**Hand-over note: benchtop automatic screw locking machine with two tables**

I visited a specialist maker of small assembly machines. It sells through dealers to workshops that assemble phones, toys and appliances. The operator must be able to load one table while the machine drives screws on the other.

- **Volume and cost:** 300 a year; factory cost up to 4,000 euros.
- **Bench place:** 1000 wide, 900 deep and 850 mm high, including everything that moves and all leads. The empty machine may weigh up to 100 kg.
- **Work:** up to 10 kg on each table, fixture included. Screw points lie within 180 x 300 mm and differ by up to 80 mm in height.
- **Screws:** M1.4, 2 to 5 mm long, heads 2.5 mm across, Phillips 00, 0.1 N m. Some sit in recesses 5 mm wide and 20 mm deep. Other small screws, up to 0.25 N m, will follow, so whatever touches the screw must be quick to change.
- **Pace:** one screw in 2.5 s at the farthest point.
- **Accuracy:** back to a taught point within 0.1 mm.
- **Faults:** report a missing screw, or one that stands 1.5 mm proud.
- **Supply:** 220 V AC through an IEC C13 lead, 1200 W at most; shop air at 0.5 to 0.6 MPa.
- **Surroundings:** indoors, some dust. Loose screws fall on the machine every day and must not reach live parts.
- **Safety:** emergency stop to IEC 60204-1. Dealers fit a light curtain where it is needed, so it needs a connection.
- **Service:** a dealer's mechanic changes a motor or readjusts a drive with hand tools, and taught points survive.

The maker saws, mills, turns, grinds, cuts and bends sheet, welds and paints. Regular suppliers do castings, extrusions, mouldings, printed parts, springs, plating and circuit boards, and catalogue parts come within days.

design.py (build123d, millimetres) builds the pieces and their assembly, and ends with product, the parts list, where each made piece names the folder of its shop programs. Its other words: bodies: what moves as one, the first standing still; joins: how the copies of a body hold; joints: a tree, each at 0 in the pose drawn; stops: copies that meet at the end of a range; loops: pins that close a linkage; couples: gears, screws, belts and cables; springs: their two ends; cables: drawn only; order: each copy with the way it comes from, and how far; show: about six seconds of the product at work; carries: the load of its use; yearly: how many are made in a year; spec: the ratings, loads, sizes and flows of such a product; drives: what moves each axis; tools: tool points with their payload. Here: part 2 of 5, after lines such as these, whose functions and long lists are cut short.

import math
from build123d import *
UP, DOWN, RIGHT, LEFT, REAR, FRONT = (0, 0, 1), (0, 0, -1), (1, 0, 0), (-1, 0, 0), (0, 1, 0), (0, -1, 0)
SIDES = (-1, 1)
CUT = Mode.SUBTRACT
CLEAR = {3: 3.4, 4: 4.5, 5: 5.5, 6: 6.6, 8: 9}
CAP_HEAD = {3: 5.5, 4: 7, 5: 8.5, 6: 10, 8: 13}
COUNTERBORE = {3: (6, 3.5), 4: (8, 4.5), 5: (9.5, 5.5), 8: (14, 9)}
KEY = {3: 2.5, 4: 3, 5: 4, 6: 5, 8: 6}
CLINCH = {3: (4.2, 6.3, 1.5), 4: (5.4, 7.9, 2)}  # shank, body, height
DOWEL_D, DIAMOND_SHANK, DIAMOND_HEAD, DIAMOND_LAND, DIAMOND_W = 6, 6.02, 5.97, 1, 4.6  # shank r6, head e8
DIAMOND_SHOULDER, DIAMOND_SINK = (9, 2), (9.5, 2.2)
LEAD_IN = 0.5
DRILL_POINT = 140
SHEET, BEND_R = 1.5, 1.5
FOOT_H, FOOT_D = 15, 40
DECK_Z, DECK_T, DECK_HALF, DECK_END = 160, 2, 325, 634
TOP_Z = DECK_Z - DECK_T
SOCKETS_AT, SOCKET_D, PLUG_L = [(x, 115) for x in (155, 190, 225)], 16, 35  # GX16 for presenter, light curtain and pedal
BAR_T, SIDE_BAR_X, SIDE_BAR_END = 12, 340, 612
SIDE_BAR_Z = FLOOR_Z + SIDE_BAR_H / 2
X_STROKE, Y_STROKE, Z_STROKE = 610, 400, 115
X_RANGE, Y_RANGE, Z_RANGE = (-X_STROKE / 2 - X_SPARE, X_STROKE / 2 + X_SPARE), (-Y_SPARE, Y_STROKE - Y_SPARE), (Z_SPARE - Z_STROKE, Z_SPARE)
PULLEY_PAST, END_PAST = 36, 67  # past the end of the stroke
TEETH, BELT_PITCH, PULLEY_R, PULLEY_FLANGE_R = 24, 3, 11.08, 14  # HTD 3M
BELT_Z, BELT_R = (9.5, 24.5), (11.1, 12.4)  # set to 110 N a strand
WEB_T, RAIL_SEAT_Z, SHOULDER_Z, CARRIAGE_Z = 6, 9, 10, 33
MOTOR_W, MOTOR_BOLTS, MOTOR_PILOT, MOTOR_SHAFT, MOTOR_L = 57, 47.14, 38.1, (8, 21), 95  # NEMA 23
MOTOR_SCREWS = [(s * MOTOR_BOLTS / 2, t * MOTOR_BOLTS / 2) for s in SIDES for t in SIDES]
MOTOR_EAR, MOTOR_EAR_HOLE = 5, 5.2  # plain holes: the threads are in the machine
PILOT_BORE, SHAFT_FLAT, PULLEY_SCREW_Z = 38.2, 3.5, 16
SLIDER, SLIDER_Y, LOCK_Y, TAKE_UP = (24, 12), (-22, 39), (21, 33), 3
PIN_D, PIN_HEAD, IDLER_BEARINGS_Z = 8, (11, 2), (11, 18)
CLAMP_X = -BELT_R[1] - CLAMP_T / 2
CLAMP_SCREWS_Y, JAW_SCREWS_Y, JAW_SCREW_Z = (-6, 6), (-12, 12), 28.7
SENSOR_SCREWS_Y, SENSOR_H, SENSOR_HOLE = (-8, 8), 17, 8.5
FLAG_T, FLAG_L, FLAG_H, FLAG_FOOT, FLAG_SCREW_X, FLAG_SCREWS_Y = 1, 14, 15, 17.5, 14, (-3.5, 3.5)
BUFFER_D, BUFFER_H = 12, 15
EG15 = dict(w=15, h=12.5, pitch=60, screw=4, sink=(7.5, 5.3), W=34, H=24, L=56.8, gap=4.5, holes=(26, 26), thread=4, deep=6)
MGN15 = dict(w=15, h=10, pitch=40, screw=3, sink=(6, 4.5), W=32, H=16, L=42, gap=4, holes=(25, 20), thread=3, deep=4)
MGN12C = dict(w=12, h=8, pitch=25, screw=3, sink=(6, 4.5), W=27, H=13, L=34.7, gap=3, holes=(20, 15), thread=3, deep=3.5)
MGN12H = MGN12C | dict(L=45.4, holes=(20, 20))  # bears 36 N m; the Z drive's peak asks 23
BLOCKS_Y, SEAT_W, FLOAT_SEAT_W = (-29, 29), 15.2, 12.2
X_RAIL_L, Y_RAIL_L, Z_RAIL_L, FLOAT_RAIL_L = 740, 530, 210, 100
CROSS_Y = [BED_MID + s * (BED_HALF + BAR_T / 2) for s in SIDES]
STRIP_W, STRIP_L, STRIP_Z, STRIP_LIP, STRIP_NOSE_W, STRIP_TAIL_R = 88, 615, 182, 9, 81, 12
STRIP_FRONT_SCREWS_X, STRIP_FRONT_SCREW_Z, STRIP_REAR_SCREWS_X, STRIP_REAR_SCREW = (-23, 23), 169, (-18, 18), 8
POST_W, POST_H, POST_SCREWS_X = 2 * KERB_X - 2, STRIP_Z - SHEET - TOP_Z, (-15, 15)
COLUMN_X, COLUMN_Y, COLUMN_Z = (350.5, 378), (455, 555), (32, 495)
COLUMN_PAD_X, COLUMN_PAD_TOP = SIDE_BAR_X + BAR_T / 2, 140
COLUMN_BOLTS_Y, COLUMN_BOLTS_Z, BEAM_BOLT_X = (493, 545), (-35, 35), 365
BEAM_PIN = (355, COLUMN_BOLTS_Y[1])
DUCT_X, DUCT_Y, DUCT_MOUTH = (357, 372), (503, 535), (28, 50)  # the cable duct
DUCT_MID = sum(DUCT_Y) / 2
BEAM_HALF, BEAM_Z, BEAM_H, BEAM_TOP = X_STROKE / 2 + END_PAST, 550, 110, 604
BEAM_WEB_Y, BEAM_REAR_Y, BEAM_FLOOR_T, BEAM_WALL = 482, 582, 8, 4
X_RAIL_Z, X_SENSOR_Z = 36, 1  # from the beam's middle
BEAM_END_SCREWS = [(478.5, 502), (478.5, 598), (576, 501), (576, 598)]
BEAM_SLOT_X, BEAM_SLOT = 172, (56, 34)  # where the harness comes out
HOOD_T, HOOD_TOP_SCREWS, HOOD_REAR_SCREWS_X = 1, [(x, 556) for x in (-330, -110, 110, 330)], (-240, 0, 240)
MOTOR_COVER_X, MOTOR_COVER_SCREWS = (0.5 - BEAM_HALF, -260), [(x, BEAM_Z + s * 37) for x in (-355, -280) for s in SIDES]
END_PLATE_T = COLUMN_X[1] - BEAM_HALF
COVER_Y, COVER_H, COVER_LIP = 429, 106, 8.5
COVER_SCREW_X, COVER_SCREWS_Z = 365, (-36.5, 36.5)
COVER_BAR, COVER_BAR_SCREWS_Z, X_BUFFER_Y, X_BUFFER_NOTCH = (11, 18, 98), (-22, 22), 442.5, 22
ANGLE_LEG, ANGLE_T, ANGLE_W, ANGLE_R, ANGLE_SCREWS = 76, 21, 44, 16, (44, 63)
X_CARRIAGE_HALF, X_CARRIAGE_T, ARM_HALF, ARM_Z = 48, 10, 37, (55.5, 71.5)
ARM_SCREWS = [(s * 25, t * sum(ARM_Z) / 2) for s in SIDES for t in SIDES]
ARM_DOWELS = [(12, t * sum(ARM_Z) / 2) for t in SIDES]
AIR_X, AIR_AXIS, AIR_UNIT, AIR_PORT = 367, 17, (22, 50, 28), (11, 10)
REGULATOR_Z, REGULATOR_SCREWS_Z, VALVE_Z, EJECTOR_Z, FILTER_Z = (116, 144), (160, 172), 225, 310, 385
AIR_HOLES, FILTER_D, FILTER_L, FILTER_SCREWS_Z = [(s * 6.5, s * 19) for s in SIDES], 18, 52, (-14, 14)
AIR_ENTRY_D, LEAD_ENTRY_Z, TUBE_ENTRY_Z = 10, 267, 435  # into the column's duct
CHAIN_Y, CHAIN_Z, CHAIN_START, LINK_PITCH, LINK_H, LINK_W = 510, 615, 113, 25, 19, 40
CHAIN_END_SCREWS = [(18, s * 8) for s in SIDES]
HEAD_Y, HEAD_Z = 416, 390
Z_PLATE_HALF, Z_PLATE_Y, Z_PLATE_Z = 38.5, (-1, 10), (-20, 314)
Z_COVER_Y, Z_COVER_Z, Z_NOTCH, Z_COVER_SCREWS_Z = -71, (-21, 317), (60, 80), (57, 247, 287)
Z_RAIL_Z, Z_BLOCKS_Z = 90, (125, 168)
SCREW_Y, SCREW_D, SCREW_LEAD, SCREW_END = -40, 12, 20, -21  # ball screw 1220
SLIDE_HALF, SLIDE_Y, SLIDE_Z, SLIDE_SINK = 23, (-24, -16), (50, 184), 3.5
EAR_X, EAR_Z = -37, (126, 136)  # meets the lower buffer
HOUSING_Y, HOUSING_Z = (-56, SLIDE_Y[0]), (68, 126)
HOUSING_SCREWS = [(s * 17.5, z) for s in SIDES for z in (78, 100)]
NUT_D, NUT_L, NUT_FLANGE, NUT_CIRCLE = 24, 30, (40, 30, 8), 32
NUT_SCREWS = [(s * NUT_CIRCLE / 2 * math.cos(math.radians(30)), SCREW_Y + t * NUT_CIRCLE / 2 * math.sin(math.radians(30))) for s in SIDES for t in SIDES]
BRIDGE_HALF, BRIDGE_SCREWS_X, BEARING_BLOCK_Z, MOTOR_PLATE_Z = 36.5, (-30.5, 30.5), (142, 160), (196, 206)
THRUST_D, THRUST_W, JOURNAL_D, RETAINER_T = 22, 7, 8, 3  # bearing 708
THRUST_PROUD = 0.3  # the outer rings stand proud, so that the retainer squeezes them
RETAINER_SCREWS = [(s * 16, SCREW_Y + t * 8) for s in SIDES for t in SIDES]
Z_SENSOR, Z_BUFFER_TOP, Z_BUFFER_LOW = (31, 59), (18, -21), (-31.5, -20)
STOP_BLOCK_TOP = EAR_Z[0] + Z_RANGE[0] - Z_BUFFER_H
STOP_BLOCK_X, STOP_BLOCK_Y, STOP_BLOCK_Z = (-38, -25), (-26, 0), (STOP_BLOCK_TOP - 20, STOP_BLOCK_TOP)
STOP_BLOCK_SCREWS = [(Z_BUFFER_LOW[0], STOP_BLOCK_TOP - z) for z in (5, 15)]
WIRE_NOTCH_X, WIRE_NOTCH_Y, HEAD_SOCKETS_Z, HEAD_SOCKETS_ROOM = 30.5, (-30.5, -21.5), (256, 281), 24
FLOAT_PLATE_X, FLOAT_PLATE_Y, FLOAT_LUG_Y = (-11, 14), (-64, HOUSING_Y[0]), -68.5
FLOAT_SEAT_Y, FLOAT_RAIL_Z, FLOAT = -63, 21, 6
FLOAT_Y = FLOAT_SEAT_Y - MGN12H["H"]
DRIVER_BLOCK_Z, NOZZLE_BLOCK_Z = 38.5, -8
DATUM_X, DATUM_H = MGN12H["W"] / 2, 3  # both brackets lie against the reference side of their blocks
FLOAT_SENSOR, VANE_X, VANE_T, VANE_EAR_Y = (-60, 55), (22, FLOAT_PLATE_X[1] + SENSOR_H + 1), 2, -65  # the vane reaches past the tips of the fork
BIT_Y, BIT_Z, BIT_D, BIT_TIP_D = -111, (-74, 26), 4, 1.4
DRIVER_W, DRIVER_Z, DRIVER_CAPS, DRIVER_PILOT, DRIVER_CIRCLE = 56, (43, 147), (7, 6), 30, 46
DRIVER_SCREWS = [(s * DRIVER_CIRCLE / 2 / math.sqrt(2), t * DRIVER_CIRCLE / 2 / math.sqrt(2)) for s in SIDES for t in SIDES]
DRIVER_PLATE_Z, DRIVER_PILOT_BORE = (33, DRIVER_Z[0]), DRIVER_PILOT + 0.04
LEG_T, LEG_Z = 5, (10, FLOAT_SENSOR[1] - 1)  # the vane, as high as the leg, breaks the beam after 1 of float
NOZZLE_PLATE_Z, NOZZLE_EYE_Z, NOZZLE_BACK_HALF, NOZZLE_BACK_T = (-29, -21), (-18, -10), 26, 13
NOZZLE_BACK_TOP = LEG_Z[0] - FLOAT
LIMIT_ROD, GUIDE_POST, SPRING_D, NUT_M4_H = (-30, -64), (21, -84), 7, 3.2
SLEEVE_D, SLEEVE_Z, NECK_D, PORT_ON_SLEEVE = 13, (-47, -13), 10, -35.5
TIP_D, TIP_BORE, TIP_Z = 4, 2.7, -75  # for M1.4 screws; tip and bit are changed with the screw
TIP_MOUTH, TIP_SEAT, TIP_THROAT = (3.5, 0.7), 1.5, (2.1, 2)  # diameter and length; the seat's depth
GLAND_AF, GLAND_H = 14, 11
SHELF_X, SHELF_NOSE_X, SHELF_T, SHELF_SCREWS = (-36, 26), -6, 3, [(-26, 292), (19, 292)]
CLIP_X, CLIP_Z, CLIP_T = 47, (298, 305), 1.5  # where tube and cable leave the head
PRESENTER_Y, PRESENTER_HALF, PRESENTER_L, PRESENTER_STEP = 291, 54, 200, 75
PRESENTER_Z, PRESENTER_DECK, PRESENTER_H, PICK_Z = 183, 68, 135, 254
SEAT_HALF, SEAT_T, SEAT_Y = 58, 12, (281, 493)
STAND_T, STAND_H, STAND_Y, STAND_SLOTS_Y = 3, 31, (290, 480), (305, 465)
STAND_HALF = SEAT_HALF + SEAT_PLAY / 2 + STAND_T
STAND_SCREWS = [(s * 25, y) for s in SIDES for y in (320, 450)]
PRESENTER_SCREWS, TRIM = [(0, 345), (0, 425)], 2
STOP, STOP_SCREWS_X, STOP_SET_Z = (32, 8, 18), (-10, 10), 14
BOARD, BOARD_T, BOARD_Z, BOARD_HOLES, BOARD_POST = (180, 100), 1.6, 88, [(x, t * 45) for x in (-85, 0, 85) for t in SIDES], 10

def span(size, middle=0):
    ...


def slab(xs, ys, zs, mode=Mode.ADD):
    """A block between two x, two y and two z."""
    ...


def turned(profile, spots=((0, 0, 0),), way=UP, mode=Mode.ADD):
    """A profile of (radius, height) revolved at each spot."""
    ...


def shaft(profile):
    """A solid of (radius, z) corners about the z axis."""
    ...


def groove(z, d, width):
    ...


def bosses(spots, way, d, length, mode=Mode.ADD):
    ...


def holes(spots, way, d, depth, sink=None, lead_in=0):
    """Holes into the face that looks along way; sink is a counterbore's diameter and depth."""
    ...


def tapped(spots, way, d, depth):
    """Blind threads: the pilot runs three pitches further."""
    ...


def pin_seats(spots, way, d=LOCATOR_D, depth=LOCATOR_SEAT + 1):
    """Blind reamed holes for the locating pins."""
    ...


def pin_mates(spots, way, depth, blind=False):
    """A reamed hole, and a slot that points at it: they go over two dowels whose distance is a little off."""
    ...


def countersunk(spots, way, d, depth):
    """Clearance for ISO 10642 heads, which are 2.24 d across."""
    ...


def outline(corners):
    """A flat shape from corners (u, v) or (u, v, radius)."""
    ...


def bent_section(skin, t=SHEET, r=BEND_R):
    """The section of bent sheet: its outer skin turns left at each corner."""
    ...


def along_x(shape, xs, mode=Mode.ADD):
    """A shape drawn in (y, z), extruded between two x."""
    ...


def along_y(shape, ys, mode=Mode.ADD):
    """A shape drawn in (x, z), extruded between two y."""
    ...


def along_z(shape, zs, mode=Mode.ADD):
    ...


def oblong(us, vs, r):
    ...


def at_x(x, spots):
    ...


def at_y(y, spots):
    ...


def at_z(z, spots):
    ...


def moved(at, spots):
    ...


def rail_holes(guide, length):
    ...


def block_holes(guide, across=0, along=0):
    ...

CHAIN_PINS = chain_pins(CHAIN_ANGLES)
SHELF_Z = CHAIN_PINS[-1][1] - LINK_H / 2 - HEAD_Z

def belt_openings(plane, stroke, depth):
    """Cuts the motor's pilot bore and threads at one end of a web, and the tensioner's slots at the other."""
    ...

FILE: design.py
def make_cover_strip():
    """Roofs the gap between two kerbs; with it and its front post off, the belt is tensioned from above. z = 0 is its top."""
    half, flat, start = STRIP_W / 2, STRIP_W / 2 - SHEET - BEND_R, SHEET + BEND_R
    with BuildPart() as strip:
        along_z(outline([(-flat, start), (flat, start), (flat, STRIP_L, STRIP_TAIL_R), (-flat, STRIP_L, STRIP_TAIL_R)]), (-SHEET, 0))
        along_y(bent_section([(half, -STRIP_LIP), (half, 0), (-half, 0), (-half, -STRIP_LIP)]), (start + 0.5, STRIP_L - 20))
        along_x(bent_section([(10, 0), (0, 0), (0, TOP_Z + 0.5 - STRIP_Z)]), span(STRIP_NOSE_W))
        holes([(x, 0, STRIP_FRONT_SCREW_Z - STRIP_Z) for x in STRIP_FRONT_SCREWS_X], FRONT, CLEAR[4], SHEET)
        holes([(x, STRIP_L - STRIP_REAR_SCREW, 0) for x in STRIP_REAR_SCREWS_X], UP, 5.2, SHEET)
    return strip.part


def make_strip_post():
    """Stands on the front cross bar and holds the strip's nose"""
    with BuildPart() as post:
        slab(span(POST_W), (SHEET, CROSS_Y[0] + BAR_T / 2), (0, POST_H))
        chamfer(edges().group_by(Axis.Z)[-1], 1)
        holes([(x, CROSS_Y[0], POST_H) for x in POST_SCREWS_X], UP, CLEAR[4], POST_H, COUNTERBORE[4])
        tapped([(x, SHEET, STRIP_FRONT_SCREW_Z - TOP_Z) for x in STRIP_FRONT_SCREWS_X], FRONT, 4, 8)
    return post.part


def make_tail_post():
    """Stands on the rear cross bar and holds the strip's tail"""
    half, front = POST_W / 2, CROSS_Y[1] - BAR_T / 2
    with BuildPart() as post:
        along_z(outline([(-half, front), (half, front), (half, STRIP_L, STRIP_TAIL_R), (-half, STRIP_L, STRIP_TAIL_R)]), (0, POST_H))
        holes([(x, CROSS_Y[1], POST_H) for x in POST_SCREWS_X], UP, CLEAR[4], POST_H, COUNTERBORE[4])
        tapped([(x, STRIP_L - STRIP_REAR_SCREW, POST_H) for x in STRIP_REAR_SCREWS_X], UP, 4, 8)
    return post.part


# ---------------------------------------------------------------- bridge

def column_section():
    """The extrusion, in (x, y): the rear void is the cable duct"""
    with BuildSketch() as section:
        add(oblong((COLUMN_PAD_X, COLUMN_X[1]), COLUMN_Y, 1))
        add(oblong(DUCT_X, DUCT_Y, 2), mode=CUT)
        add(oblong(DUCT_X, (COLUMN_Y[0] + 7, COLUMN_BOLTS_Y[0] - 10), 2), mode=CUT)
    return section.sketch


AIR_UNIT_SCREWS = [spot for z in (VALVE_Z, EJECTOR_Z) for spot in moved((AIR_X, z), AIR_HOLES)]
REGULATOR_SCREWS, FILTER_SCREWS = [(AIR_X, z) for z in REGULATOR_SCREWS_Z], [(AIR_X, FILTER_Z + z) for z in FILTER_SCREWS_Z]


def column(air):
    with BuildPart() as post:
        along_z(column_section(), COLUMN_Z)
        slab((COLUMN_PAD_X, COLUMN_X[0]), COLUMN_Y, (COLUMN_PAD_TOP, COLUMN_Z[1]), CUT)
        along_x(oblong(span(DUCT_MOUTH[0], DUCT_MID), span(DUCT_MOUTH[1] + 30, SIDE_BAR_Z), 7), (COLUMN_PAD_X, DUCT_X[0]), CUT)
        wide = COLUMN_X[1] - COLUMN_PAD_X
        holes([(COLUMN_X[1], y, SIDE_BAR_Z + z) for y in COLUMN_BOLTS_Y for z in COLUMN_BOLTS_Z], RIGHT, CLEAR[8], wide, COUNTERBORE[8])
        holes([(COLUMN_PAD_X, y, SIDE_BAR_Z) for y in COLUMN_BOLTS_Y], LEFT, DOWEL_D, wide, lead_in=LEAD_IN)
        holes([(COLUMN_X[0], DUCT_MID, COLUMN_Z[1] - z) for z in ANGLE_SCREWS], LEFT, 5, DUCT_X[0] - COLUMN_X[0])
        tapped([(BEAM_BOLT_X, y, COLUMN_Z[1]) for y in COLUMN_BOLTS_Y], UP, 8, 19)
        pin_seats(at_z(COLUMN_Z[1], [BEAM_PIN]), UP)
        if air:
            tapped(at_y(COLUMN_Y[1], REGULATOR_SCREWS + AIR_UNIT_SCREWS + FILTER_SCREWS), REAR, 4, 8)
            holes([(sum(DUCT_X) / 2, COLUMN_Y[1], z) for z in (LEAD_ENTRY_Z, TUBE_ENTRY_Z)], REAR, AIR_ENTRY_D, COLUMN_Y[1] - DUCT_Y[1], lead_in=2 * LEAD_IN)
    return post.part


def make_right_column():
    return column(True)


def make_left_column():
    with BuildPart() as post:
        mirror(column(False), Plane.YZ)
    return post.part


X_AXIS = Plane((0, BEAM_WEB_Y, BEAM_Z), UP, FRONT)


def beam_section():
    """The extrusion, in (y, z): a box with two rail pads in front and screw bosses in its rear corners"""
    low, lane, room = COLUMN_Z[1], X_RAIL_Z - SEAT_W / 2, MOTOR_W / 2 + 1.5
    pad, web, behind = BEAM_WEB_Y - SHOULDER_Z, BEAM_WEB_Y - WEB_T, BEAM_WEB_Y + 3
    floor, roof, wall, boss = low + BEAM_FLOOR_T, BEAM_TOP - BEAM_WALL, BEAM_REAR_Y - BEAM_WALL, 12
    with BuildSketch() as section:
        add(outline([(pad, low), (BEAM_REAR_Y, low, 1), (BEAM_REAR_Y, BEAM_TOP, 1.5), (pad, BEAM_TOP),
                     (pad, BEAM_Z + lane), (web, BEAM_Z + lane), (web, BEAM_Z - lane), (pad, BEAM_Z - lane)]))
        add(outline([(behind, floor), (BEAM_REAR_Y - boss, floor), (BEAM_REAR_Y - boss, low + boss), (wall, low + boss), (wall, BEAM_TOP - boss), (BEAM_REAR_Y - boss, BEAM_TOP - boss),
                     (BEAM_REAR_Y - boss, roof), (behind, roof), (behind, BEAM_Z + room), (BEAM_WEB_Y, BEAM_Z + room), (BEAM_WEB_Y, BEAM_Z - room), (behind, BEAM_Z - room)]), mode=CUT)
    return section.sketch


def make_beam():
    low, seat = COLUMN_Z[1], BEAM_WEB_Y - RAIL_SEAT_Z
    with BuildPart() as beam:
        along_x(beam_section(), span(2 * BEAM_HALF))
        for s in SIDES:  # each rail lies against a shoulder
            slab(span(2 * BEAM_HALF), (BEAM_WEB_Y - SHOULDER_Z, seat), span(SEAT_W, BEAM_Z + s * X_RAIL_Z), CUT)
        belt_openings(X_AXIS, X_STROKE, WEB_T)
        holes([(x, seat, BEAM_Z + s * X_RAIL_Z) for s in SIDES for x in rail_holes(EG15, X_RAIL_L)], FRONT, 4, RAIL_SEAT_Z + 3)
        holes([(y - X_STROKE / 2, BEAM_WEB_Y - WEB_T, BEAM_Z + X_SENSOR_Z) for y in SENSOR_SCREWS_Y], FRONT, 3, WEB_T)
        holes([(-X_STROKE / 2, BEAM_WEB_Y - WEB_T, BEAM_Z + X_SENSOR_Z)], FRONT, SENSOR_HOLE, WEB_T)
        window = -X_STROKE / 2 - PULLEY_PAST + MOTOR_W / 2 + PLUG_L + 8  # the motor comes in from behind, with its plug
        along_y(outline([(-BEAM_HALF, BEAM_Z - 32), (window, BEAM_Z - 32, 7), (window, BEAM_Z + 32, 7), (-BEAM_HALF, BEAM_Z + 32)]), (BEAM_REAR_Y - BEAM_WALL, BEAM_REAR_Y), CUT)
        duct = span(DUCT_MOUTH[0] + 4, DUCT_MID)
        for s in SIDES:  # the cables come up from both columns
            along_z(outline([(s * BEAM_HALF, duct[0]), (s * BEAM_HALF, duct[1]), (s * (DUCT_X[0] - 16), duct[1], 7), (s * (DUCT_X[0] - 16), duct[0], 7)]), (low, low + BEAM_FLOOR_T), CUT)
        along_z(oblong(span(BEAM_SLOT[0], BEAM_SLOT_X), span(BEAM_SLOT[1], CHAIN_Y), 7), (BEAM_TOP - BEAM_WALL, BEAM_TOP), CUT)
        bolts = [(s * BEAM_BOLT_X, y) for s in SIDES for y in COLUMN_BOLTS_Y]
        holes(at_z(low, bolts), DOWN, CLEAR[8], BEAM_FLOOR_T)
        pin_mates([(s * BEAM_PIN[0], BEAM_PIN[1], low) for s in SIDES], DOWN, BEAM_FLOOR_T)
        holes(at_z(BEAM_TOP, bolts), UP, 10, BEAM_WALL)  # for the key
        holes([(s * (COLUMN_X[0] - x), DUCT_MID, low) for s in SIDES for x in ANGLE_SCREWS], DOWN, 5, BEAM_FLOOR_T)
        holes([(CHAIN_START + x, CHAIN_Y + y, BEAM_TOP) for x, y in CHAIN_END_SCREWS], UP, 4, BEAM_WALL)
        holes(at_z(BEAM_TOP, HOOD_TOP_SCREWS), UP, 3, BEAM_WALL)
        holes(at_y(BEAM_REAR_Y, [(x, BEAM_Z) for x in HOOD_REAR_SCREWS_X] + MOTOR_COVER_SCREWS), REAR, 3, BEAM_WALL)
        for s in SIDES:
            tapped(at_x(s * BEAM_HALF, BEAM_END_SCREWS), (s, 0, 0), 5, 12)
    return beam.part


def make_beam_hood():
    """Covers the beam's top and back; the chain runs on it"""
    top, back = BEAM_TOP + HOOD_T, BEAM_REAR_Y + HOOD_T
    with BuildPart() as hood:
        along_x(bent_section([(back, COLUMN_Z[1]), (back, top), (BEAM_WEB_Y - SHOULDER_Z, top)], HOOD_T, HOOD_T), span(2 * BEAM_HALF - 1))
        along_z(oblong(span(BEAM_SLOT[0], BEAM_SLOT_X), span(BEAM_SLOT[1], CHAIN_Y), 7), (BEAM_TOP, top), CUT)
        slab((-BEAM_HALF, MOTOR_COVER_X[1] + 1), (BEAM_REAR_Y - HOOD_T, back), (COLUMN_Z[1], top), CUT)
        holes([(CHAIN_START + x, CHAIN_Y + y, top) for x, y in CHAIN_END_SCREWS], UP, 5.2, HOOD_T)
        holes(at_z(top, HOOD_TOP_SCREWS), UP, 3.8, HOOD_T)
        holes([(x, back, BEAM_Z) for x in HOOD_REAR_SCREWS_X], REAR, 3.8, HOOD_T)
    return hood.part


def make_motor_cover():
    """The X motor comes out behind it while hood, chain and harness stay"""
    with BuildPart() as cover:
        along_y(oblong(MOTOR_COVER_X, (COLUMN_Z[1], BEAM_TOP), 2), (0, HOOD_T))
        holes(at_y(HOOD_T, MOTOR_COVER_SCREWS), REAR, 3.8, HOOD_T)
    return cover.part


COVER_BAR_Y = COVER_Y + SHEET + COVER_BAR[1] / 2


def end_plate(tension_hole):
    with BuildPart() as plate:
        along_x(oblong((COVER_Y, BEAM_REAR_Y + HOOD_T), span(BEAM_H, BEAM_Z), 1), (0, END_PLATE_T))
        countersunk(at_x(END_PLATE_T, BEAM_END_SCREWS), RIGHT, 5, END_PLATE_T)
        countersunk(at_x(END_PLATE_T, [(COVER_BAR_Y, BEAM_Z + z) for z in COVER_BAR_SCREWS_Z] + [(BEAM_WEB_Y + SLIDER[1] / 2, BEAM_Z)] * tension_hole), RIGHT, 4, END_PLATE_T)
    return plate.part


def make_right_end_plate():
    return end_plate(True)


def make_left_end_plate():
    with BuildPart() as plate:
        mirror(end_plate(False), Plane.YZ)
    return plate.part


def make_cover_bar():
    """On each end plate: takes the white cover's screws and the X buffer; x = 0 is the plate"""
    front = COVER_Y + SHEET - COVER_BAR_Y
    with BuildPart() as bar:
        slab((-COVER_BAR[0], 0), span(COVER_BAR[1]), span(COVER_BAR[2]))
        holes([(0, 0, z) for z in COVER_BAR_SCREWS_Z] + [(0, X_BUFFER_Y - COVER_BAR_Y, 0)], RIGHT, 4, COVER_BAR[0])
        tapped([(COVER_SCREW_X - BEAM_HALF, front, z) for z in COVER_SCREWS_Z], FRONT, 4, 8)
    return bar.part


def make_beam_cover():
    """The white front; the carriage reaches round it above and below."""
    with BuildPart() as cover:
        along_x(bent_section([(COVER_LIP, COVER_H / 2), (0, COVER_H / 2), (0, -COVER_H / 2), (COVER_LIP, -COVER_H / 2)]), span(2 * BEAM_HALF - 1))
        holes([(s * COVER_SCREW_X, 0, z) for s in SIDES for z in COVER_SCREWS_Z], FRONT, 5.2, SHEET)
    return cover.part


def bracket_section():
    """The extrusion, in (x, z); its legs are alike."""
    return outline([(0, 0), (-ANGLE_LEG, 0), (-ANGLE_LEG, -ANGLE_T, 5), (-ANGLE_T, -ANGLE_T, ANGLE_R), (-ANGLE_T, -ANGLE_LEG, 5), (0, -ANGLE_LEG)])


def make_corner_bracket():
    """Squares beam and column; its corner is the origin."""
    with BuildPart() as bracket:
        along_y(bracket_section(), span(ANGLE_W))
        holes([(-x, 0, -ANGLE_T) for x in ANGLE_SCREWS], DOWN, CLEAR[5], ANGLE_T, (COUNTERBORE[5][0], 7))
        holes([(-ANGLE_T, 0, -z) for z in ANGLE_SCREWS], LEFT, CLEAR[5], ANGLE_T, (COUNTERBORE[5][0], 7))
    return bracket.part


X_BLOCK_SCREWS = [(x, z) for s in SIDES for along in BLOCKS_Y for z, x in block_holes(EG15, s * X_RAIL_Z, along)]
ARM_DEPTH = BEAM_WEB_Y - CARRIAGE_Z - HEAD_Y - Z_PLATE_Y[1]


def make_x_carriage():
    """y = 0 lies on the blocks; two arms pass over and under the cover to the Z plate"""
    w, a, h, top = X_CARRIAGE_HALF, ARM_HALF, BEAM_H / 2 - 0.5, ARM_Z[1]
    face, notch = BEAM_HALF - COVER_BAR[0] - BUFFER_H - X_RANGE[1], X_BUFFER_NOTCH / 2  # meets the buffer
    half = [(a, -top, 2), (a, -h, 4.5), (w, -h, 2), (w, -notch, 2), (face, -notch, 4.5), (face, notch, 4.5), (w, notch, 2), (w, h, 2), (a, h, 4.5), (a, top, 2)]
    with BuildPart() as plate:
        along_y(outline(half + [(-x, -z, r) for x, z, r in half]), (-ARM_DEPTH, 0))
        slab(span(2 * w), (-ARM_DEPTH, -X_CARRIAGE_T), span(2 * ARM_Z[0]), CUT)
        holes(at_y(-X_CARRIAGE_T, X_BLOCK_SCREWS), FRONT, CLEAR[4], X_CARRIAGE_T, (7.5, COUNTERBORE[4][1]))
        holes([(x, -X_CARRIAGE_T, CLAMP_X) for x in CLAMP_SCREWS_Y], FRONT, CLEAR[3], X_CARRIAGE_T)
        holes([(x, -X_CARRIAGE_T, X_SENSOR_Z + FLAG_SCREW_X) for x in FLAG_SCREWS_Y], FRONT, 3, X_CARRIAGE_T)
        holes(at_y(-ARM_DEPTH, ARM_SCREWS), FRONT, CLEAR[5], ARM_DEPTH)
        holes(at_y(-ARM_DEPTH, ARM_DOWELS[:1]), FRONT, DOWEL_D, ARM_DEPTH, lead_in=LEAD_IN)
        holes(at_y(-ARM_DEPTH, ARM_DOWELS[1:]), FRONT, DOWEL_D, ARM_DEPTH, DIAMOND_SINK)
    return plate.part


# ---------------------------------------------------------------- head

BRIDGE_SCREWS = [(x, sum(zs) / 2) for x in BRIDGE_SCREWS_X for zs in (BEARING_BLOCK_Z, MOTOR_PLATE_Z)]


def make_z_plate():
    """Grooves locate the rail, the stop block, the bearing block and the motor plate"""
    front, rear = Z_PLATE_Y
    thick, middle = rear - front, BEAM_Z - HEAD_Z
    with BuildPart() as plate:
        slab(span(2 * Z_PLATE_HALF), Z_PLATE_Y, Z_PLATE_Z)
        slab(span(SEAT_W), (front, 0), (Z_PLATE_Z[0], MOTOR_PLATE_Z[0]), CUT)
        for low, high in (STOP_BLOCK_Z, BEARING_BLOCK_Z, MOTOR_PLATE_Z):
            slab(span(2 * Z_PLATE_HALF), (front, 0), (low - 0.1, high + 0.1), CUT)
        holes([(0, rear, Z_RAIL_Z + z) for z in rail_holes(MGN15, Z_RAIL_L)] + [(Z_SENSOR[0], rear, Z_SENSOR[1] + z) for z in SENSOR_SCREWS_Y], REAR, 3, thick)
        holes(at_y(rear, BRIDGE_SCREWS), REAR, CLEAR[5], thick, COUNTERBORE[5])
        holes([(x, rear, middle + z) for x, z in ARM_SCREWS], REAR, 5, thick)
        holes(at_y(rear, [(x, middle + z) for x, z in ARM_DOWELS]), REAR, DOWEL_D, thick, lead_in=LEAD_IN)
        holes(at_y(rear, SHELF_SCREWS), REAR, 4, thick)
        holes(at_y(rear, STOP_BLOCK_SCREWS), REAR, CLEAR[4], thick)
        room = HEAD_SOCKETS_ROOM / 2
        along_y(oblong((-room, room), (HEAD_SOCKETS_Z[0] - room, HEAD_SOCKETS_Z[1] + room), 8), Z_PLATE_Y, CUT)
        for s in SIDES:
            tapped([(s * Z_PLATE_HALF, (front + rear) / 2, z) for z in Z_COVER_SCREWS_Z], (s, 0, 0), 3, 6.5)
    return plate.part


def make_stop_block():
    """Carries the lower buffer"""
    with BuildPart() as block:
        slab(STOP_BLOCK_X, STOP_BLOCK_Y, STOP_BLOCK_Z)
        tapped(at_z(STOP_BLOCK_TOP, [Z_BUFFER_LOW]), UP, 4, 7)
        tapped(at_y(0, STOP_BLOCK_SCREWS), REAR, 4, 8)
    return block.part


# An open notch in the right edge: the sensors' leads are laid in from the side
WIRE_NOTCH = [(BRIDGE_HALF, WIRE_NOTCH_Y[0], 1), (WIRE_NOTCH_X, WIRE_NOTCH_Y[0], 4.2), (WIRE_NOTCH_X, WIRE_NOTCH_Y[1], 4.2), (BRIDGE_HALF, WIRE_NOTCH_Y[1], 1)]


def make_bearing_block():
    """Straddles the slide and carries the ball screw's pair of bearings"""
    low, top = BEARING_BLOCK_Z
    leg, arch = SLIDE_HALF + 1.5, SLIDE_Y[0] - 2
    with BuildPart() as block:
        along_z(outline([(-BRIDGE_HALF, 0), (-BRIDGE_HALF, SCREW_Y - 17, 4), (BRIDGE_HALF, SCREW_Y - 17, 4), *WIRE_NOTCH, (BRIDGE_HALF, 0),
                         (leg, 0), (leg, arch, 4.2), (-leg, arch, 4.2), (-leg, 0)]), BEARING_BLOCK_Z)
        holes([(0, SCREW_Y, top)], UP, THRUST_D, 2 * THRUST_W - THRUST_PROUD, lead_in=LEAD_IN)
        holes([(0, SCREW_Y, top)], UP, 18, top - low)
        tapped(at_z(top, RETAINER_SCREWS), UP, 3, 7)
        tapped([(x, 0, (low + top) / 2) for x in BRIDGE_SCREWS_X], REAR, 5, 13)
    return block.part


def make_retainer():
    """Holds the outer rings in the bearing block"""
    with BuildPart() as plate:
        with BuildSketch():
            RectangleRounded(41, 26, 4)
            Circle(9.25, mode=CUT)
        extrude(amount=RETAINER_T)
        holes([(x, y - SCREW_Y, RETAINER_T) for x, y in RETAINER_SCREWS], UP, CLEAR[3], RETAINER_T)
    return plate.part


def make_motor_plate():
    """The Z motor stands on it; the upper buffer hangs under it"""
    low, top = MOTOR_PLATE_Z
    front = SCREW_Y - MOTOR_W / 2
    with BuildPart() as plate:
        along_z(outline([(-BRIDGE_HALF, 0), (-BRIDGE_HALF, front, 4), (BRIDGE_HALF, front, 4), *WIRE_NOTCH, (BRIDGE_HALF, 0)]), MOTOR_PLATE_Z)
        holes([(0, SCREW_Y, top)], UP, PILOT_BORE, top - low, lead_in=LEAD_IN)
        holes(at_z(top, moved((0, SCREW_Y), MOTOR_SCREWS) + [Z_BUFFER_TOP]), UP, 4, top - low)
        tapped([(x, 0, (low + top) / 2) for x in BRIDGE_SCREWS_X], REAR, 5, 13)
    return plate.part


Z_BLOCK_SCREWS = [spot for z in Z_BLOCKS_Z for spot in block_holes(MGN15, 0, z)]


def make_z_slide():
    """On the two Z blocks; its top and its ear meet the buffers"""
    front, thick, half, (low, top) = SLIDE_Y[0], SLIDE_Y[1] - SLIDE_Y[0], SLIDE_HALF, SLIDE_Z
    with BuildPart() as plate:
        along_y(outline([(-half, low, 2), (half, low, 2), (half, top, 1), (-half, top, 2), (-half, EAR_Z[1], 3.2), (EAR_X, EAR_Z[1], 2), (EAR_X, EAR_Z[0]), (-half, EAR_Z[0], 3.2)]), SLIDE_Y)
        holes(at_y(front, Z_BLOCK_SCREWS), FRONT, CLEAR[3], thick, (COUNTERBORE[3][0], SLIDE_SINK))
        holes(at_y(front, HOUSING_SCREWS), FRONT, 4, thick)
        holes([(Z_SENSOR[0] - FLAG_SCREW_X, front, Z_SENSOR[1] + z) for z in FLAG_SCREWS_Y], FRONT, 3, thick)
    return plate.part


def make_nut_housing():
    """Between the slide and the float plate"""
    low, top = HOUSING_Z
    with BuildPart() as block:
        slab(span(2 * SLIDE_HALF), HOUSING_Y, HOUSING_Z)
        holes([(0, SCREW_Y, top)], UP, NUT_D + 0.1, NUT_L + 1, lead_in=LEAD_IN)
        holes([(0, SCREW_Y, top)], UP, SCREW_D + 2, top - low)
        tapped(at_z(top, NUT_SCREWS), UP, 4, 10)
        holes(at_y(HOUSING_Y[0], HOUSING_SCREWS), FRONT, CLEAR[4], HOUSING_Y[1] - HOUSING_Y[0])
    return block.part


def make_float_plate():
    """Carries the float rail, the float sensor and the limit rod; its step ends the driver's float"""
    (front, rear), (left, right) = FLOAT_PLATE_Y, FLOAT_PLATE_X
    foot, step, lug, top, lug_x = FLOAT_RAIL_Z - FLOAT_RAIL_L / 2, DRIVER_Z[0] + FLOAT, HOUSING_Z[0], 110, span(12, LIMIT_ROD[0])
    with BuildPart() as plate:
        along_y(outline([(left, foot, 2), (right, foot, 2), (right, lug + 3, 3.2), (SLIDE_HALF, lug + 3, 2), (SLIDE_HALF, top, 2), (lug_x[0], top, 2), (lug_x[0], lug), (-21, lug, 3.2),
                         (-21, step), (left, step, 3.2)]), (FLOAT_LUG_Y, rear))
        slab((lug_x[1], SLIDE_HALF), (FLOAT_LUG_Y, front), (foot, top), CUT)
        slab(span(FLOAT_SEAT_W), (front, FLOAT_SEAT_Y), (foot, top), CUT)
        holes(at_y(front, HOUSING_SCREWS), FRONT, CLEAR[4], rear - front)
        holes([(0, FLOAT_SEAT_Y, FLOAT_RAIL_Z + z) for z in rail_holes(MGN12H, FLOAT_RAIL_L)], FRONT, 3, rear - FLOAT_SEAT_Y)
        tapped([(right, FLOAT_SENSOR[0], FLOAT_SENSOR[1] + z) for z in SENSOR_SCREWS_Y], RIGHT, 3, 6)
        tapped([(*LIMIT_ROD, lug)], DOWN, 4, 10)
    return plate.part


EYE_X, EYE_Y = (LIMIT_ROD[0] - 6, -15), (FLOAT_LUG_Y, LIMIT_ROD[1] + 6)


def eye_arm(outer):
    """The corners of the arm that reaches back from a bracket to the limit rod."""
    return [(EYE_X[1], FLOAT_Y), (EYE_X[1], EYE_Y[1], 2), (EYE_X[0], EYE_Y[1], 4), (EYE_X[0], EYE_Y[0], 4), (-outer, EYE_Y[0], 3.2)]


def make_driver_bracket():
    """The driver stands on it; its leg lies on the block and against the block's side; one arm reaches back to the limit rod, the other carries the float sensor's vane."""
    low, top = DRIVER_PLATE_Z
    half, front, shoulder, vane = DRIVER_W / 2, BIT_Y - DRIVER_W / 2, FLOAT_Y + DATUM_H, span(VANE_T, FLOAT_SENSOR[0])
    with BuildPart() as bracket:
        along_z(outline([(-half, front, 5), (half, front, 5), (half, VANE_EAR_Y, 3.2), (VANE_X[1], VANE_EAR_Y), (VANE_X[1], vane[1]),
                         (VANE_X[0], vane[1]), (VANE_X[0], shoulder, 3.2), (DATUM_X, shoulder), (DATUM_X, FLOAT_Y), *eye_arm(half)]), DRIVER_PLATE_Z)
        slab((EYE_X[1], DATUM_X), (FLOAT_Y - LEG_T, FLOAT_Y), LEG_Z)
        slab((DATUM_X, DATUM_X + DATUM_H), (FLOAT_Y - LEG_T, shoulder), LEG_Z)
        slab(VANE_X, vane, (top, LEG_Z[1]))
        holes([(0, BIT_Y, top)], UP, DRIVER_PILOT_BORE, top - low, lead_in=LEAD_IN)
        holes([(x, BIT_Y + y, top) for x, y in DRIVER_SCREWS] + at_z(top, [LIMIT_ROD]), UP, CLEAR[4], top - low)
        holes(at_z(top, [GUIDE_POST]), UP, 4, top - low)
        holes(at_y(FLOAT_Y, block_holes(MGN12H, 0, DRIVER_BLOCK_Z)), REAR, CLEAR[3], LEG_T)
    return bracket.part

def make_nozzle_bracket():
    """A tongue for the nozzle, a back that lies on the block and against the block's side, and an eye that rests on the limit rod's nut."""
    low, top = NOZZLE_PLATE_Z
    half, back, tongue = NOZZLE_BACK_HALF, FLOAT_Y - NOZZLE_BACK_T, 11
    with BuildPart() as bracket:
        along_z(outline([(-tongue, BIT_Y - tongue, 6), (tongue, BIT_Y - tongue, 6), (tongue, back, 4.2), (half, back), (half, FLOAT_Y), (-half, FLOAT_Y), (-half, back), (-tongue, back, 4.2)]), NOZZLE_PLATE_Z)
        slab((-half, half), (back, FLOAT_Y), (top, NOZZLE_BACK_TOP))
        slab((DATUM_X, half), (FLOAT_Y, FLOAT_Y + DATUM_H), (low, NOZZLE_BACK_TOP))
        along_z(outline([*eye_arm(half), (-half, FLOAT_Y)]), NOZZLE_EYE_Z)
        holes([(0, BIT_Y, low)], DOWN, NECK_D, top - low, lead_in=LEAD_IN)
        holes(at_z(NOZZLE_EYE_Z[1], [LIMIT_ROD]), UP, CLEAR[4], NOZZLE_EYE_Z[1] - NOZZLE_EYE_Z[0])
        holes(at_z(NOZZLE_BACK_TOP, [GUIDE_POST]), UP, CLEAR[4], NOZZLE_BACK_TOP - low)
        holes(at_y(FLOAT_Y, block_holes(MGN12C, 0, NOZZLE_BLOCK_Z)), REAR, CLEAR[3], NOZZLE_BACK_T)
    return bracket.part


ROD_THREAD, ROD_END_THREAD = (HOUSING_Z[0] - 6, HOUSING_Z[0] + 8), (NOZZLE_EYE_Z[0] - 7, NOZZLE_EYE_Z[0] + 2)
POST_THREAD = (DRIVER_PLATE_Z[0] - 5, DRIVER_PLATE_Z[0] + 8)
POST_FOOT = NOZZLE_BACK_TOP - 10
ROD_D, STEM_D, ROD_COLLAR = 6, 4, (NOZZLE_EYE_Z[1] + 2 * FLOAT + 1, DRIVER_PLATE_Z[0])


def make_limit_rod():
    """The driver bracket rests on its collar, under the spring on its upper stem; the nut on its lower stem sets the nozzle's height to the bit."""
    r, top, end = STEM_D / 2, ROD_THREAD[1], ROD_END_THREAD[0]
    with BuildPart() as rod:
        shaft([(r - LEAD_IN, top), (r, top - LEAD_IN), (r, ROD_COLLAR[1]), (ROD_D / 2, ROD_COLLAR[1]), (ROD_D / 2, ROD_COLLAR[0]), (r, ROD_COLLAR[0]), (r, end + LEAD_IN), (r - LEAD_IN, end)])
    return rod.part


def make_guide_post():
    """Guides the nozzle's spring; the nut on it is the spring's upper seat."""
    end = POST_THREAD[1]
    with BuildPart() as post:
        shaft([(2 - LEAD_IN, end), (2, end - LEAD_IN), (2, POST_FOOT + LEAD_IN), (2 - LEAD_IN, POST_FOOT)])
    return post.part


def spring(outer, wire, length):
    with BuildPart() as coil:
        turned([(outer / 2 - wire, 0), (outer / 2, 0), (outer / 2, length), (outer / 2 - wire, length)])
    return coil.part


DRIVER_SPRING = dict(wire=0.9, outer=SPRING_D, active_coils=12, free_length=28, fitted_length=HOUSING_Z[0] - NUT_M4_H - DRIVER_Z[0])  # 13 to 26 N
NOZZLE_SPRING = dict(wire=0.7, outer=SPRING_D, active_coils=12, free_length=36, fitted_length=DRIVER_PLATE_Z[0] - NUT_M4_H - NOZZLE_BACK_TOP)  # 7 to 11 N


def make_driver_spring():
    return spring(SPRING_D, DRIVER_SPRING["wire"], DRIVER_SPRING["fitted_length"])


def make_nozzle_spring():
    return spring(SPRING_D, NOZZLE_SPRING["wire"], NOZZLE_SPRING["fitted_length"])


NECK_THREAD, NECK_CORE, GLAND_THREAD = (NOZZLE_PLATE_Z[1] + 0.5, SLEEVE_Z[1] - 3), 8.6, 6.6  # M10 x 1
BUSH, BUSH_POCKET = (BIT_D + 0.04, 6, 6), (6.5, 6)  # bore, diameter, length: it floats in its pocket and follows the bit
GUIDE_BORE, CHAMBER_D, CHAMBER_TOP, TIP_THREAD, TIP_PITCH = 4.6, 5.5, -25, 7, 0.5
PORT_FLAT, PORT_FLAT_L = 5.4, 11  # 7.2 wide, for the fitting's gasket
NECK_RELIEF = (NECK_THREAD[0] - 2, NECK_CORE, 2)
SLEEVE_PROFILE = [(NECK_CORE / 2, SLEEVE_Z[1]), (NECK_CORE / 2, NECK_THREAD[1]), (NECK_D / 2 - 0.02, NECK_THREAD[1] - 0.7), (NECK_D / 2 - 0.02, NOZZLE_PLATE_Z[0]),
                  (SLEEVE_D / 2, NOZZLE_PLATE_Z[0]), (SLEEVE_D / 2, SLEEVE_Z[0] + LEAD_IN), (SLEEVE_D / 2 - LEAD_IN, SLEEVE_Z[0])]


def make_nozzle_sleeve():
    """The vacuum chamber: a close-running bush round the bit shuts it above; an M5 port lies at the side, the tip's thread below."""
    low, top = SLEEVE_Z
    with BuildPart() as sleeve:
        shaft(SLEEVE_PROFILE)
        groove(*NECK_RELIEF)
        holes([(0, 0, top)], UP, GUIDE_BORE, top - low, BUSH_POCKET)
        holes([(0, 0, low)], DOWN, CHAMBER_D, CHAMBER_TOP - low, (6, TIP_THREAD))
        slab((PORT_FLAT, SLEEVE_D), span(SLEEVE_D), span(PORT_FLAT_L, PORT_ON_SLEEVE), CUT)
        holes([(PORT_FLAT, 0, PORT_ON_SLEEVE)], RIGHT, 5, PORT_FLAT)
    return sleeve.part


TIP_AF, TIP_HEXAGON_Z, TIP_RELIEF = 8, (SLEEVE_Z[0] - 2.5, SLEEVE_Z[0]), (SLEEVE_Z[0], 5.2, 1.3)
TIP_NOSE = [(TIP_D / 2, TIP_Z), (TIP_D / 2, TIP_HEXAGON_Z[0])]
TIP_TAIL = [(2.6, SLEEVE_Z[0] + 6), (3, SLEEVE_Z[0] + 5.6), (3, SLEEVE_Z[0])]  # M6 x 0.5


def make_nozzle_tip():
    """A cone leads the screw's head into a pocket 0.2 over its size, where it lies square on a seat and shuts the throat; the bit stands 0.5 through the seat."""
    seat, r, throat = TIP_Z + TIP_SEAT, TIP_BORE / 2, TIP_THROAT[0] / 2
    above = seat + TIP_THROAT[1]
    with BuildPart() as tip:
        shaft(TIP_TAIL + [(TIP_D / 2, SLEEVE_Z[0])] + TIP_NOSE[::-1])
        groove(*TIP_RELIEF)
        with BuildSketch(Plane.XY.offset(TIP_HEXAGON_Z[0])):
            RegularPolygon(TIP_AF / 2, 6, major_radius=False)
        extrude(amount=TIP_HEXAGON_Z[1] - TIP_HEXAGON_Z[0])
        turned([(0, TIP_Z), (TIP_MOUTH[0] / 2, TIP_Z), (r, TIP_Z + TIP_MOUTH[1]), (r, seat), (throat, seat), (throat, above),
                (r, above + (r - throat) / math.tan(math.radians(DRILL_POINT / 2))), (r, TIP_TAIL[0][1]), (0, TIP_TAIL[0][1])], mode=CUT)
    return tip.part


GLAND_ROOF = SLEEVE_Z[1] + 0.2 - NOZZLE_PLATE_Z[1]


def make_gland():
    """Clamps the sleeve in its bracket and keeps the bush in its pocket."""
    with BuildPart() as nut:
        with BuildSketch():
            RegularPolygon(GLAND_AF / 2, 6, major_radius=False)
        extrude(amount=GLAND_H)
        holes([(0, 0, 0)], DOWN, NECK_D - 1, GLAND_ROOF, (NECK_D, GLAND_THREAD))
        holes([(0, 0, 0)], DOWN, GUIDE_BORE, GLAND_H)
    return nut.part


def make_z_cover():
    """Slides down behind the driver; the notch passes the floats."""
    half, (low, top), start = Z_PLATE_HALF + SHEET, Z_COVER_Z, SHEET + BEND_R
    rear = Z_PLATE_Y[1]
    with BuildPart() as cover:
        along_z(bent_section([(-half, rear), (-half, Z_COVER_Y), (half, Z_COVER_Y), (half, rear)]), (low, top - start))
        along_x(bent_section([(rear, top), (Z_COVER_Y, top), (Z_COVER_Y, top - 10)]), span(2 * (half - start) - 1))
        for s in SIDES:
            slab((s * half, s * Z_PLATE_HALF), (Z_COVER_Y + start + 0.5, rear), (top - start, top))
            holes([(s * half, sum(Z_PLATE_Y) / 2, z) for z in Z_COVER_SCREWS_Z], (s, 0, 0), CLEAR[3], SHEET)
        w, h = Z_NOTCH[0] / 2, Z_NOTCH[1]
        along_y(outline([(-w, low), (w, low), (w, h, 3), (-w, h, 3)]), (Z_COVER_Y, Z_COVER_Y + SHEET), CUT)
    return cover.part


def make_chain_shelf():
    """Carries the chain's moving end and the head's two sockets"""
    rear, middle = Z_PLATE_Y[1], CHAIN_Y - HEAD_Y
    with BuildPart() as shelf:
        along_x(bent_section([(middle + LINK_W / 2, SHELF_Z), (rear, SHELF_Z), (rear, HEAD_SOCKETS_Z[0] - 13)], SHELF_T, SHELF_T), SHELF_X)
        neck, end = middle - LINK_W / 2 - 6, middle + LINK_W / 2
        along_z(outline([(SHELF_X[0], neck), (SHELF_NOSE_X, neck, 4), (SHELF_NOSE_X, end), (SHELF_X[0], end)]), (SHELF_Z - SHELF_T, SHELF_Z), CUT)  # for the last link
        holes(at_y(rear, SHELF_SCREWS), FRONT, CLEAR[4], SHELF_T)
        holes([(0, rear, z) for z in HEAD_SOCKETS_Z], FRONT, SOCKET_D + 0.4, SHELF_T)
        holes(at_z(SHELF_Z, SHELF_NUTS), UP, CLINCH[4][0], SHELF_T)
    return shelf.part


SHELF_NUTS = [(CHAIN_PINS[-1][0] + x, CHAIN_Y - HEAD_Y + y) for x, y in CHAIN_END_SCREWS]


# ---------------------------------------------------------------- presenter stand

SEAT_Z = PRESENTER_Z - SEAT_T


def make_stand():
    """Its slots set the presenter's height; z = 0 is the deck."""
    half = STAND_HALF
    with BuildPart() as stand:
        along_y(bent_section([(-half, STAND_H), (-half, 0), (half, 0), (half, STAND_H)], STAND_T, STAND_T), STAND_Y)
        with BuildSketch(Plane.YZ):
            with Locations(*((y, SEAT_Z + SEAT_T / 2 + 3 - DECK_Z) for y in STAND_SLOTS_Y)):
                SlotCenterToCenter(8, CLEAR[5], rotation=90)
        extrude(amount=half, both=True, mode=CUT)
        holes(at_z(STAND_T, STAND_SCREWS), UP, CLEAR[4], STAND_T)
    return stand.part


STOP_Y = PRESENTER_Y - TRIM - STOP[1] / 2


def make_presenter_seat():
    """Its slots let the pickup point be set under the bit; a spanner reaches their screws from front and rear."""
    with BuildPart() as plate:
        slab(span(2 * SEAT_HALF), SEAT_Y, (0, SEAT_T))
        with BuildSketch(), Locations(*PRESENTER_SCREWS):
            SlotCenterToCenter(2 * TRIM, 5.2, rotation=90)
        extrude(amount=SEAT_T, mode=CUT)
        holes([(x, STOP_Y, SEAT_T) for x in STOP_SCREWS_X], UP, 3, SEAT_T)
        for s in SIDES:
            tapped([(s * SEAT_HALF, y, SEAT_T / 2) for y in STAND_SLOTS_Y], (s, 0, 0), 5, 10)
    return plate.part


def make_presenter_stop():
    """Its set screw trims the pickup point fore and aft."""
    with BuildPart() as block:
        slab(span(STOP[0]), span(STOP[1]), (0, STOP[2]))
        holes([(x, 0, STOP[2]) for x in STOP_SCREWS_X], UP, CLEAR[3], STOP[2])
        holes([(0, -STOP[1] / 2, STOP_SET_Z)], FRONT, 4, STOP[1])
    return block.part


# ---------------------------------------------------------------- standard parts

def hexagon(across_flats, zs, mode=Mode.ADD):
    r = across_flats / math.sqrt(3)
    along_z(outline([(r * math.cos(k * math.pi / 3), r * math.sin(k * math.pi / 3)) for k in range(6)]), zs, mode)


def ring(outer, bore, zs):
    with BuildPart() as part:
        turned([(bore / 2, zs[0]), (outer / 2, zs[0]), (outer / 2, zs[1]), (bore / 2, zs[1])])
    return part.part


def make_screw(kind, d, length):
    """ISO 4762 cap, ISO 7380 button, ISO 10642 countersunk, ISO 4026 set and ISO 4017 hexagon screws."""
    r, tip = d / 2, 0.12 * d
    head, top, key = {
        "Cap": ([(r, 0), (CAP_HEAD[d] / 2, 0), (CAP_HEAD[d] / 2, 0.9 * d), (CAP_HEAD[d] / 2 - 0.1 * d, d)], d, KEY[d]),
        "Button": ([(r, 0), (0.95 * d if d < 6 else 5.25, 0), (0.86 * d, 0.22 * d), (0.4 * d, 0.55 * d)], 0.55 * d, 0.63 * d),
        "Countersunk": ([(r, -0.62 * d), (1.12 * d, 0)], 0, 0.63 * d),
        "Set": ([(r, 0)], 0, d / 2),
        "Hexagon": ([(r, 0)], 0, 1.75 * d)}[kind]
    with BuildPart() as screw:
        turned([(0, -length), (r - tip, -length), (r, tip - length), *head, (0, top)])
        if kind == "Hexagon":
            hexagon(key, (0, 0.7 * d))
        else:
            hexagon(key, (top - 0.4 * d, top), CUT)
    return screw.part


def make_nut(d, across_flats, height):
    with BuildPart() as nut:
        hexagon(across_flats, (0, height))
        holes([(0, 0, height)], UP, d, height)
    return nut.part


def make_lock_nut():
    with BuildPart() as nut:
        hexagon(7, (0, NUT_M4_H))
        bosses([(0, 0, NUT_M4_H)], UP, 6.6, 1.8)
        holes([(0, 0, 5)], UP, 4, 5)
    return nut.part


def make_dowel(d, length):
    r, end = d / 2, 0.1 * d
    with BuildPart() as pin:
        turned([(0, 0), (r - end, 0), (r, end), (r, length - end), (r - end, length), (0, length)])
    return pin.part


def make_diamond_pin(length, head):
    """Its shoulder is shut in between the two pieces; its head is relieved toward the round dowel, so that their distance may be 0.06 off."""
    r, shank, rim, seat = DIAMOND_HEAD / 2, DIAMOND_SHANK / 2, DIAMOND_SHOULDER[0] / 2, length - head - DIAMOND_SINK[1]
    neck, land = seat + DIAMOND_SHOULDER[1], DIAMOND_LAND / 2
    with BuildPart() as pin:
        shaft([(r - 0.6, 0), (shank, 0.6), (shank, seat), (rim, seat), (rim, neck), (r, neck), (r, length - 0.6), (r - 0.6, length)])
        for s in SIDES:
            along_z(outline([(s * x, y) for x, y in ((land, 0.085 - r), (land, -4), (4, -4), (4, 4), (land, 4), (land, r - 0.085), (DIAMOND_W / 2, 0))[::s]]), (length - head, length), CUT)
    return pin.part


def make_clinch_nut(d):
    shank, body, height = CLINCH[d]
    with BuildPart() as nut:
        turned([(d / 2, -0.9), (shank / 2, -0.9), (shank / 2, 0), (body / 2, 0), (body / 2, height), (d / 2, height)])
    return nut.part


def make_stud():
    with BuildPart() as stud:
        turned([(0, 0), (2, 0), (2, 15.5), (1.55, 16), (0, 16)])
    return stud.part


LUG_T = 0.8


def make_ring_terminal():
    with BuildPart() as lug:
        add(ring(8, 4.3, (0, LUG_T)))
        slab((3, 9), span(4), (0, LUG_T))
        bosses([(8, 0, 2.5)], RIGHT, 5, 9)
    return lug.part


def make_board_post():
    with BuildPart() as post:
        hexagon(5.5, (0, BOARD_POST))
        bosses([(0, 0, 0)], DOWN, 3, 6)
        holes([(0, 0, BOARD_POST)], UP, 3, 7)
    return post.part


def make_edge_trim():
    """Lines the slot where the harness leaves beam and hood."""
    band = lambda by: oblong(span(BEAM_SLOT[0] + 2 * by), span(BEAM_SLOT[1] + 2 * by), 7 + by)
    with BuildPart() as trim:
        along_z(band(2.5), (-BEAM_WALL - 1.2, -BEAM_WALL))
        along_z(band(0), (-BEAM_WALL, HOOD_T))
        along_z(band(2.5), (HOOD_T, HOOD_T + 1.2))
        along_z(band(-1.5), (-BEAM_WALL - 1.2, HOOD_T + 1.2), CUT)
    return trim.part


def tie_loop(middle, thick, width):
    """A band round the driver's cable and the tube beside it; they run along y."""
    with BuildSketch() as band, Locations(middle):
        SlotCenterToCenter(CLIP_Z[1] - CLIP_Z[0], 8 + 2 * thick, rotation=90)
        SlotCenterToCenter(CLIP_Z[1] - CLIP_Z[0], 8, rotation=90, mode=CUT)
    along_y(band.sketch, width)


def make_cable_clip():
    """Takes the pull of the hanging loops; it lies under the Z cover's upper screw."""
    side, y, z = Z_PLATE_HALF + SHEET, sum(Z_PLATE_Y) / 2, Z_COVER_SCREWS_Z[-1]
    with BuildPart() as clip:
        slab((side, side + CLIP_T), span(9, y), (z - 5, CLIP_Z[1]))
        slab((side, CLIP_X - 4), span(9, y), CLIP_Z)
        tie_loop((CLIP_X, sum(CLIP_Z) / 2), CLIP_T, span(9, y))
        holes([(side + CLIP_T, y, z)], RIGHT, CLEAR[3], CLIP_T)
    return clip.part


def make_cable_tie():
    with BuildPart() as tie:
        tie_loop((0, 0), 1, span(2.5))
        slab(span(4), span(4.5), (8, 12))
    return tie.part


def make_small_tie(w, h, r):
    """Drawn tight round a section in (x, z), with its head on top."""
    with BuildPart() as tie:
        along_y(oblong(span(w + 2), span(h + 2), r + 1), span(2.5))
        along_y(oblong(span(w), span(h), r), span(2.5), CUT)
        slab(span(4), span(4.5), (h / 2 + 0.5, h / 2 + 4.5))
    return tie.part


def make_lead_clip():
    """Self-adhesive; the lead runs along y."""
    with BuildPart() as clip:
        slab(span(10), span(10), (0, 1))
        along_y(oblong(span(5), (0, 5.2), 2), span(5))
        bosses([(0, -2.5, 2.7)], REAR, 2.6, 5, CUT)
    return clip.part


def make_foot():
    with BuildPart() as foot:
        turned([(0, -FOOT_H), (FOOT_D / 2 - 3, -FOOT_H), (FOOT_D / 2, 0), (3, 0), (3, 10), (0, 10)])
    return foot.part


def make_buffer(d, height):
    with BuildPart() as buffer:
        turned([(0, -6), (2, -6), (2, 0), (d / 2, 0), (d / 2, height), (0, height)])
    return buffer.part


# ---------------------------------------------------------------- bought motion parts

def rail_section(guide, play=0.0):
    w, h = guide["w"] / 2 + play, guide["h"] + play
    half = [(w, 0), (w, 0.5 * h - play), (w - 1.2, 0.6 * h - play), (w - 1.2, 0.7 * h + play), (w, 0.8 * h), (w, h)]
    return outline(half + [(-x, z) for x, z in half[::-1]])


def make_rail(guide, length):
    with BuildPart() as rail:
        along_y(rail_section(guide), span(length))
        holes([(0, y, guide["h"]) for y in rail_holes(guide, length)], UP, CLEAR[guide["screw"]], guide["h"], guide["sink"])
    return rail.part


def make_block(guide):
    """A ball block with an end cap and wiper at each end."""
    with BuildPart() as block:
        slab(span(guide["W"]), span(0.68 * guide["L"]), (guide["gap"], guide["H"]))
        slab(span(guide["W"] - 0.6), span(guide["L"]), (guide["gap"], guide["H"] - 0.5))
        along_y(rail_section(guide, 0.04), span(guide["L"]), CUT)
        holes(at_z(guide["H"], block_holes(guide)), UP, guide["thread"], guide["deep"])
    return block.part


MOTOR_LEAD_Z = -50


def make_motor(length):
    """Closed-loop stepper, NEMA 23: flange, stack and encoder cap, with a groove behind each ear for the screw; its socket looks toward -y."""
    w, c = MOTOR_W / 2, 7
    with BuildPart() as motor:
        along_z(oblong(span(MOTOR_W), span(MOTOR_W), 3), (-MOTOR_EAR, 0))
        along_z(outline([(w, c - w), (w, w - c), (w - c, w), (c - w, w), (-w, w - c), (-w, c - w), (c - w, -w), (w - c, -w)]), (20 - length, -MOTOR_EAR))
        along_z(oblong(span(MOTOR_W - 1), span(MOTOR_W - 1), 9), (-length, 20 - length))
        bosses([(0, 0, 0)], UP, MOTOR_PILOT, 1.6)
        for x, y in MOTOR_SCREWS:
            along_z(oblong(span(20, x + math.copysign(5.5, x)), span(20, y + math.copysign(5.5, y)), 4.5), (-length, -MOTOR_EAR), CUT)
        bosses([(0, -w, MOTOR_LEAD_Z)], FRONT, SOCKET_D, 7)
        turned([(0, -45.1), (16.1, -45.1), (16.1, -9.9), (MOTOR_SHAFT[0] / 2 + 0.03, -9.9), (MOTOR_SHAFT[0] / 2 + 0.03, 1.6), (0, 1.6)], mode=CUT)
        holes(at_z(0, MOTOR_SCREWS), UP, MOTOR_EAR_HOLE, MOTOR_EAR)
    return motor.part


def make_motor_shaft():
    r, length = MOTOR_SHAFT[0] / 2, MOTOR_SHAFT[1]
    with BuildPart() as rotor:
        turned([(0, -45), (16, -45), (16, -10), (r, -10), (r, length - LEAD_IN), (r - LEAD_IN, length), (0, length)])
        slab((SHAFT_FLAT, r), span(2 * r), (3, length), CUT)
    return rotor.part


def toothed_wheel():
    low, top = BELT_Z[0] - 0.5, BELT_Z[1] + 0.5
    with BuildPart() as wheel:
        with BuildSketch(Plane.XY.offset(low)):
            Circle(PULLEY_R)
            with PolarLocations(PULLEY_R - 0.3, TEETH):
                Circle(0.95, mode=CUT)
        extrude(amount=top - low)
        bosses([(0, 0, low - 1), (0, 0, top)], UP, 2 * PULLEY_FLANGE_R, 1)
    return wheel.part


def make_pulley():
    """Without a hub: its set screws lie between the flanges, where a key reaches them in place."""
    with BuildPart() as pulley:
        add(toothed_wheel())
        bosses([(0, 0, 0)], UP, MOTOR_SHAFT[0], CARRIAGE_Z, CUT)
        holes([(PULLEY_R, 0, PULLEY_SCREW_Z)], RIGHT, 4, PULLEY_R)
        holes([(0, PULLEY_R, PULLEY_SCREW_Z)], REAR, 4, PULLEY_R)
    return pulley.part


IDLER_WEB = (IDLER_BEARINGS_Z[0] + 5, IDLER_BEARINGS_Z[1])
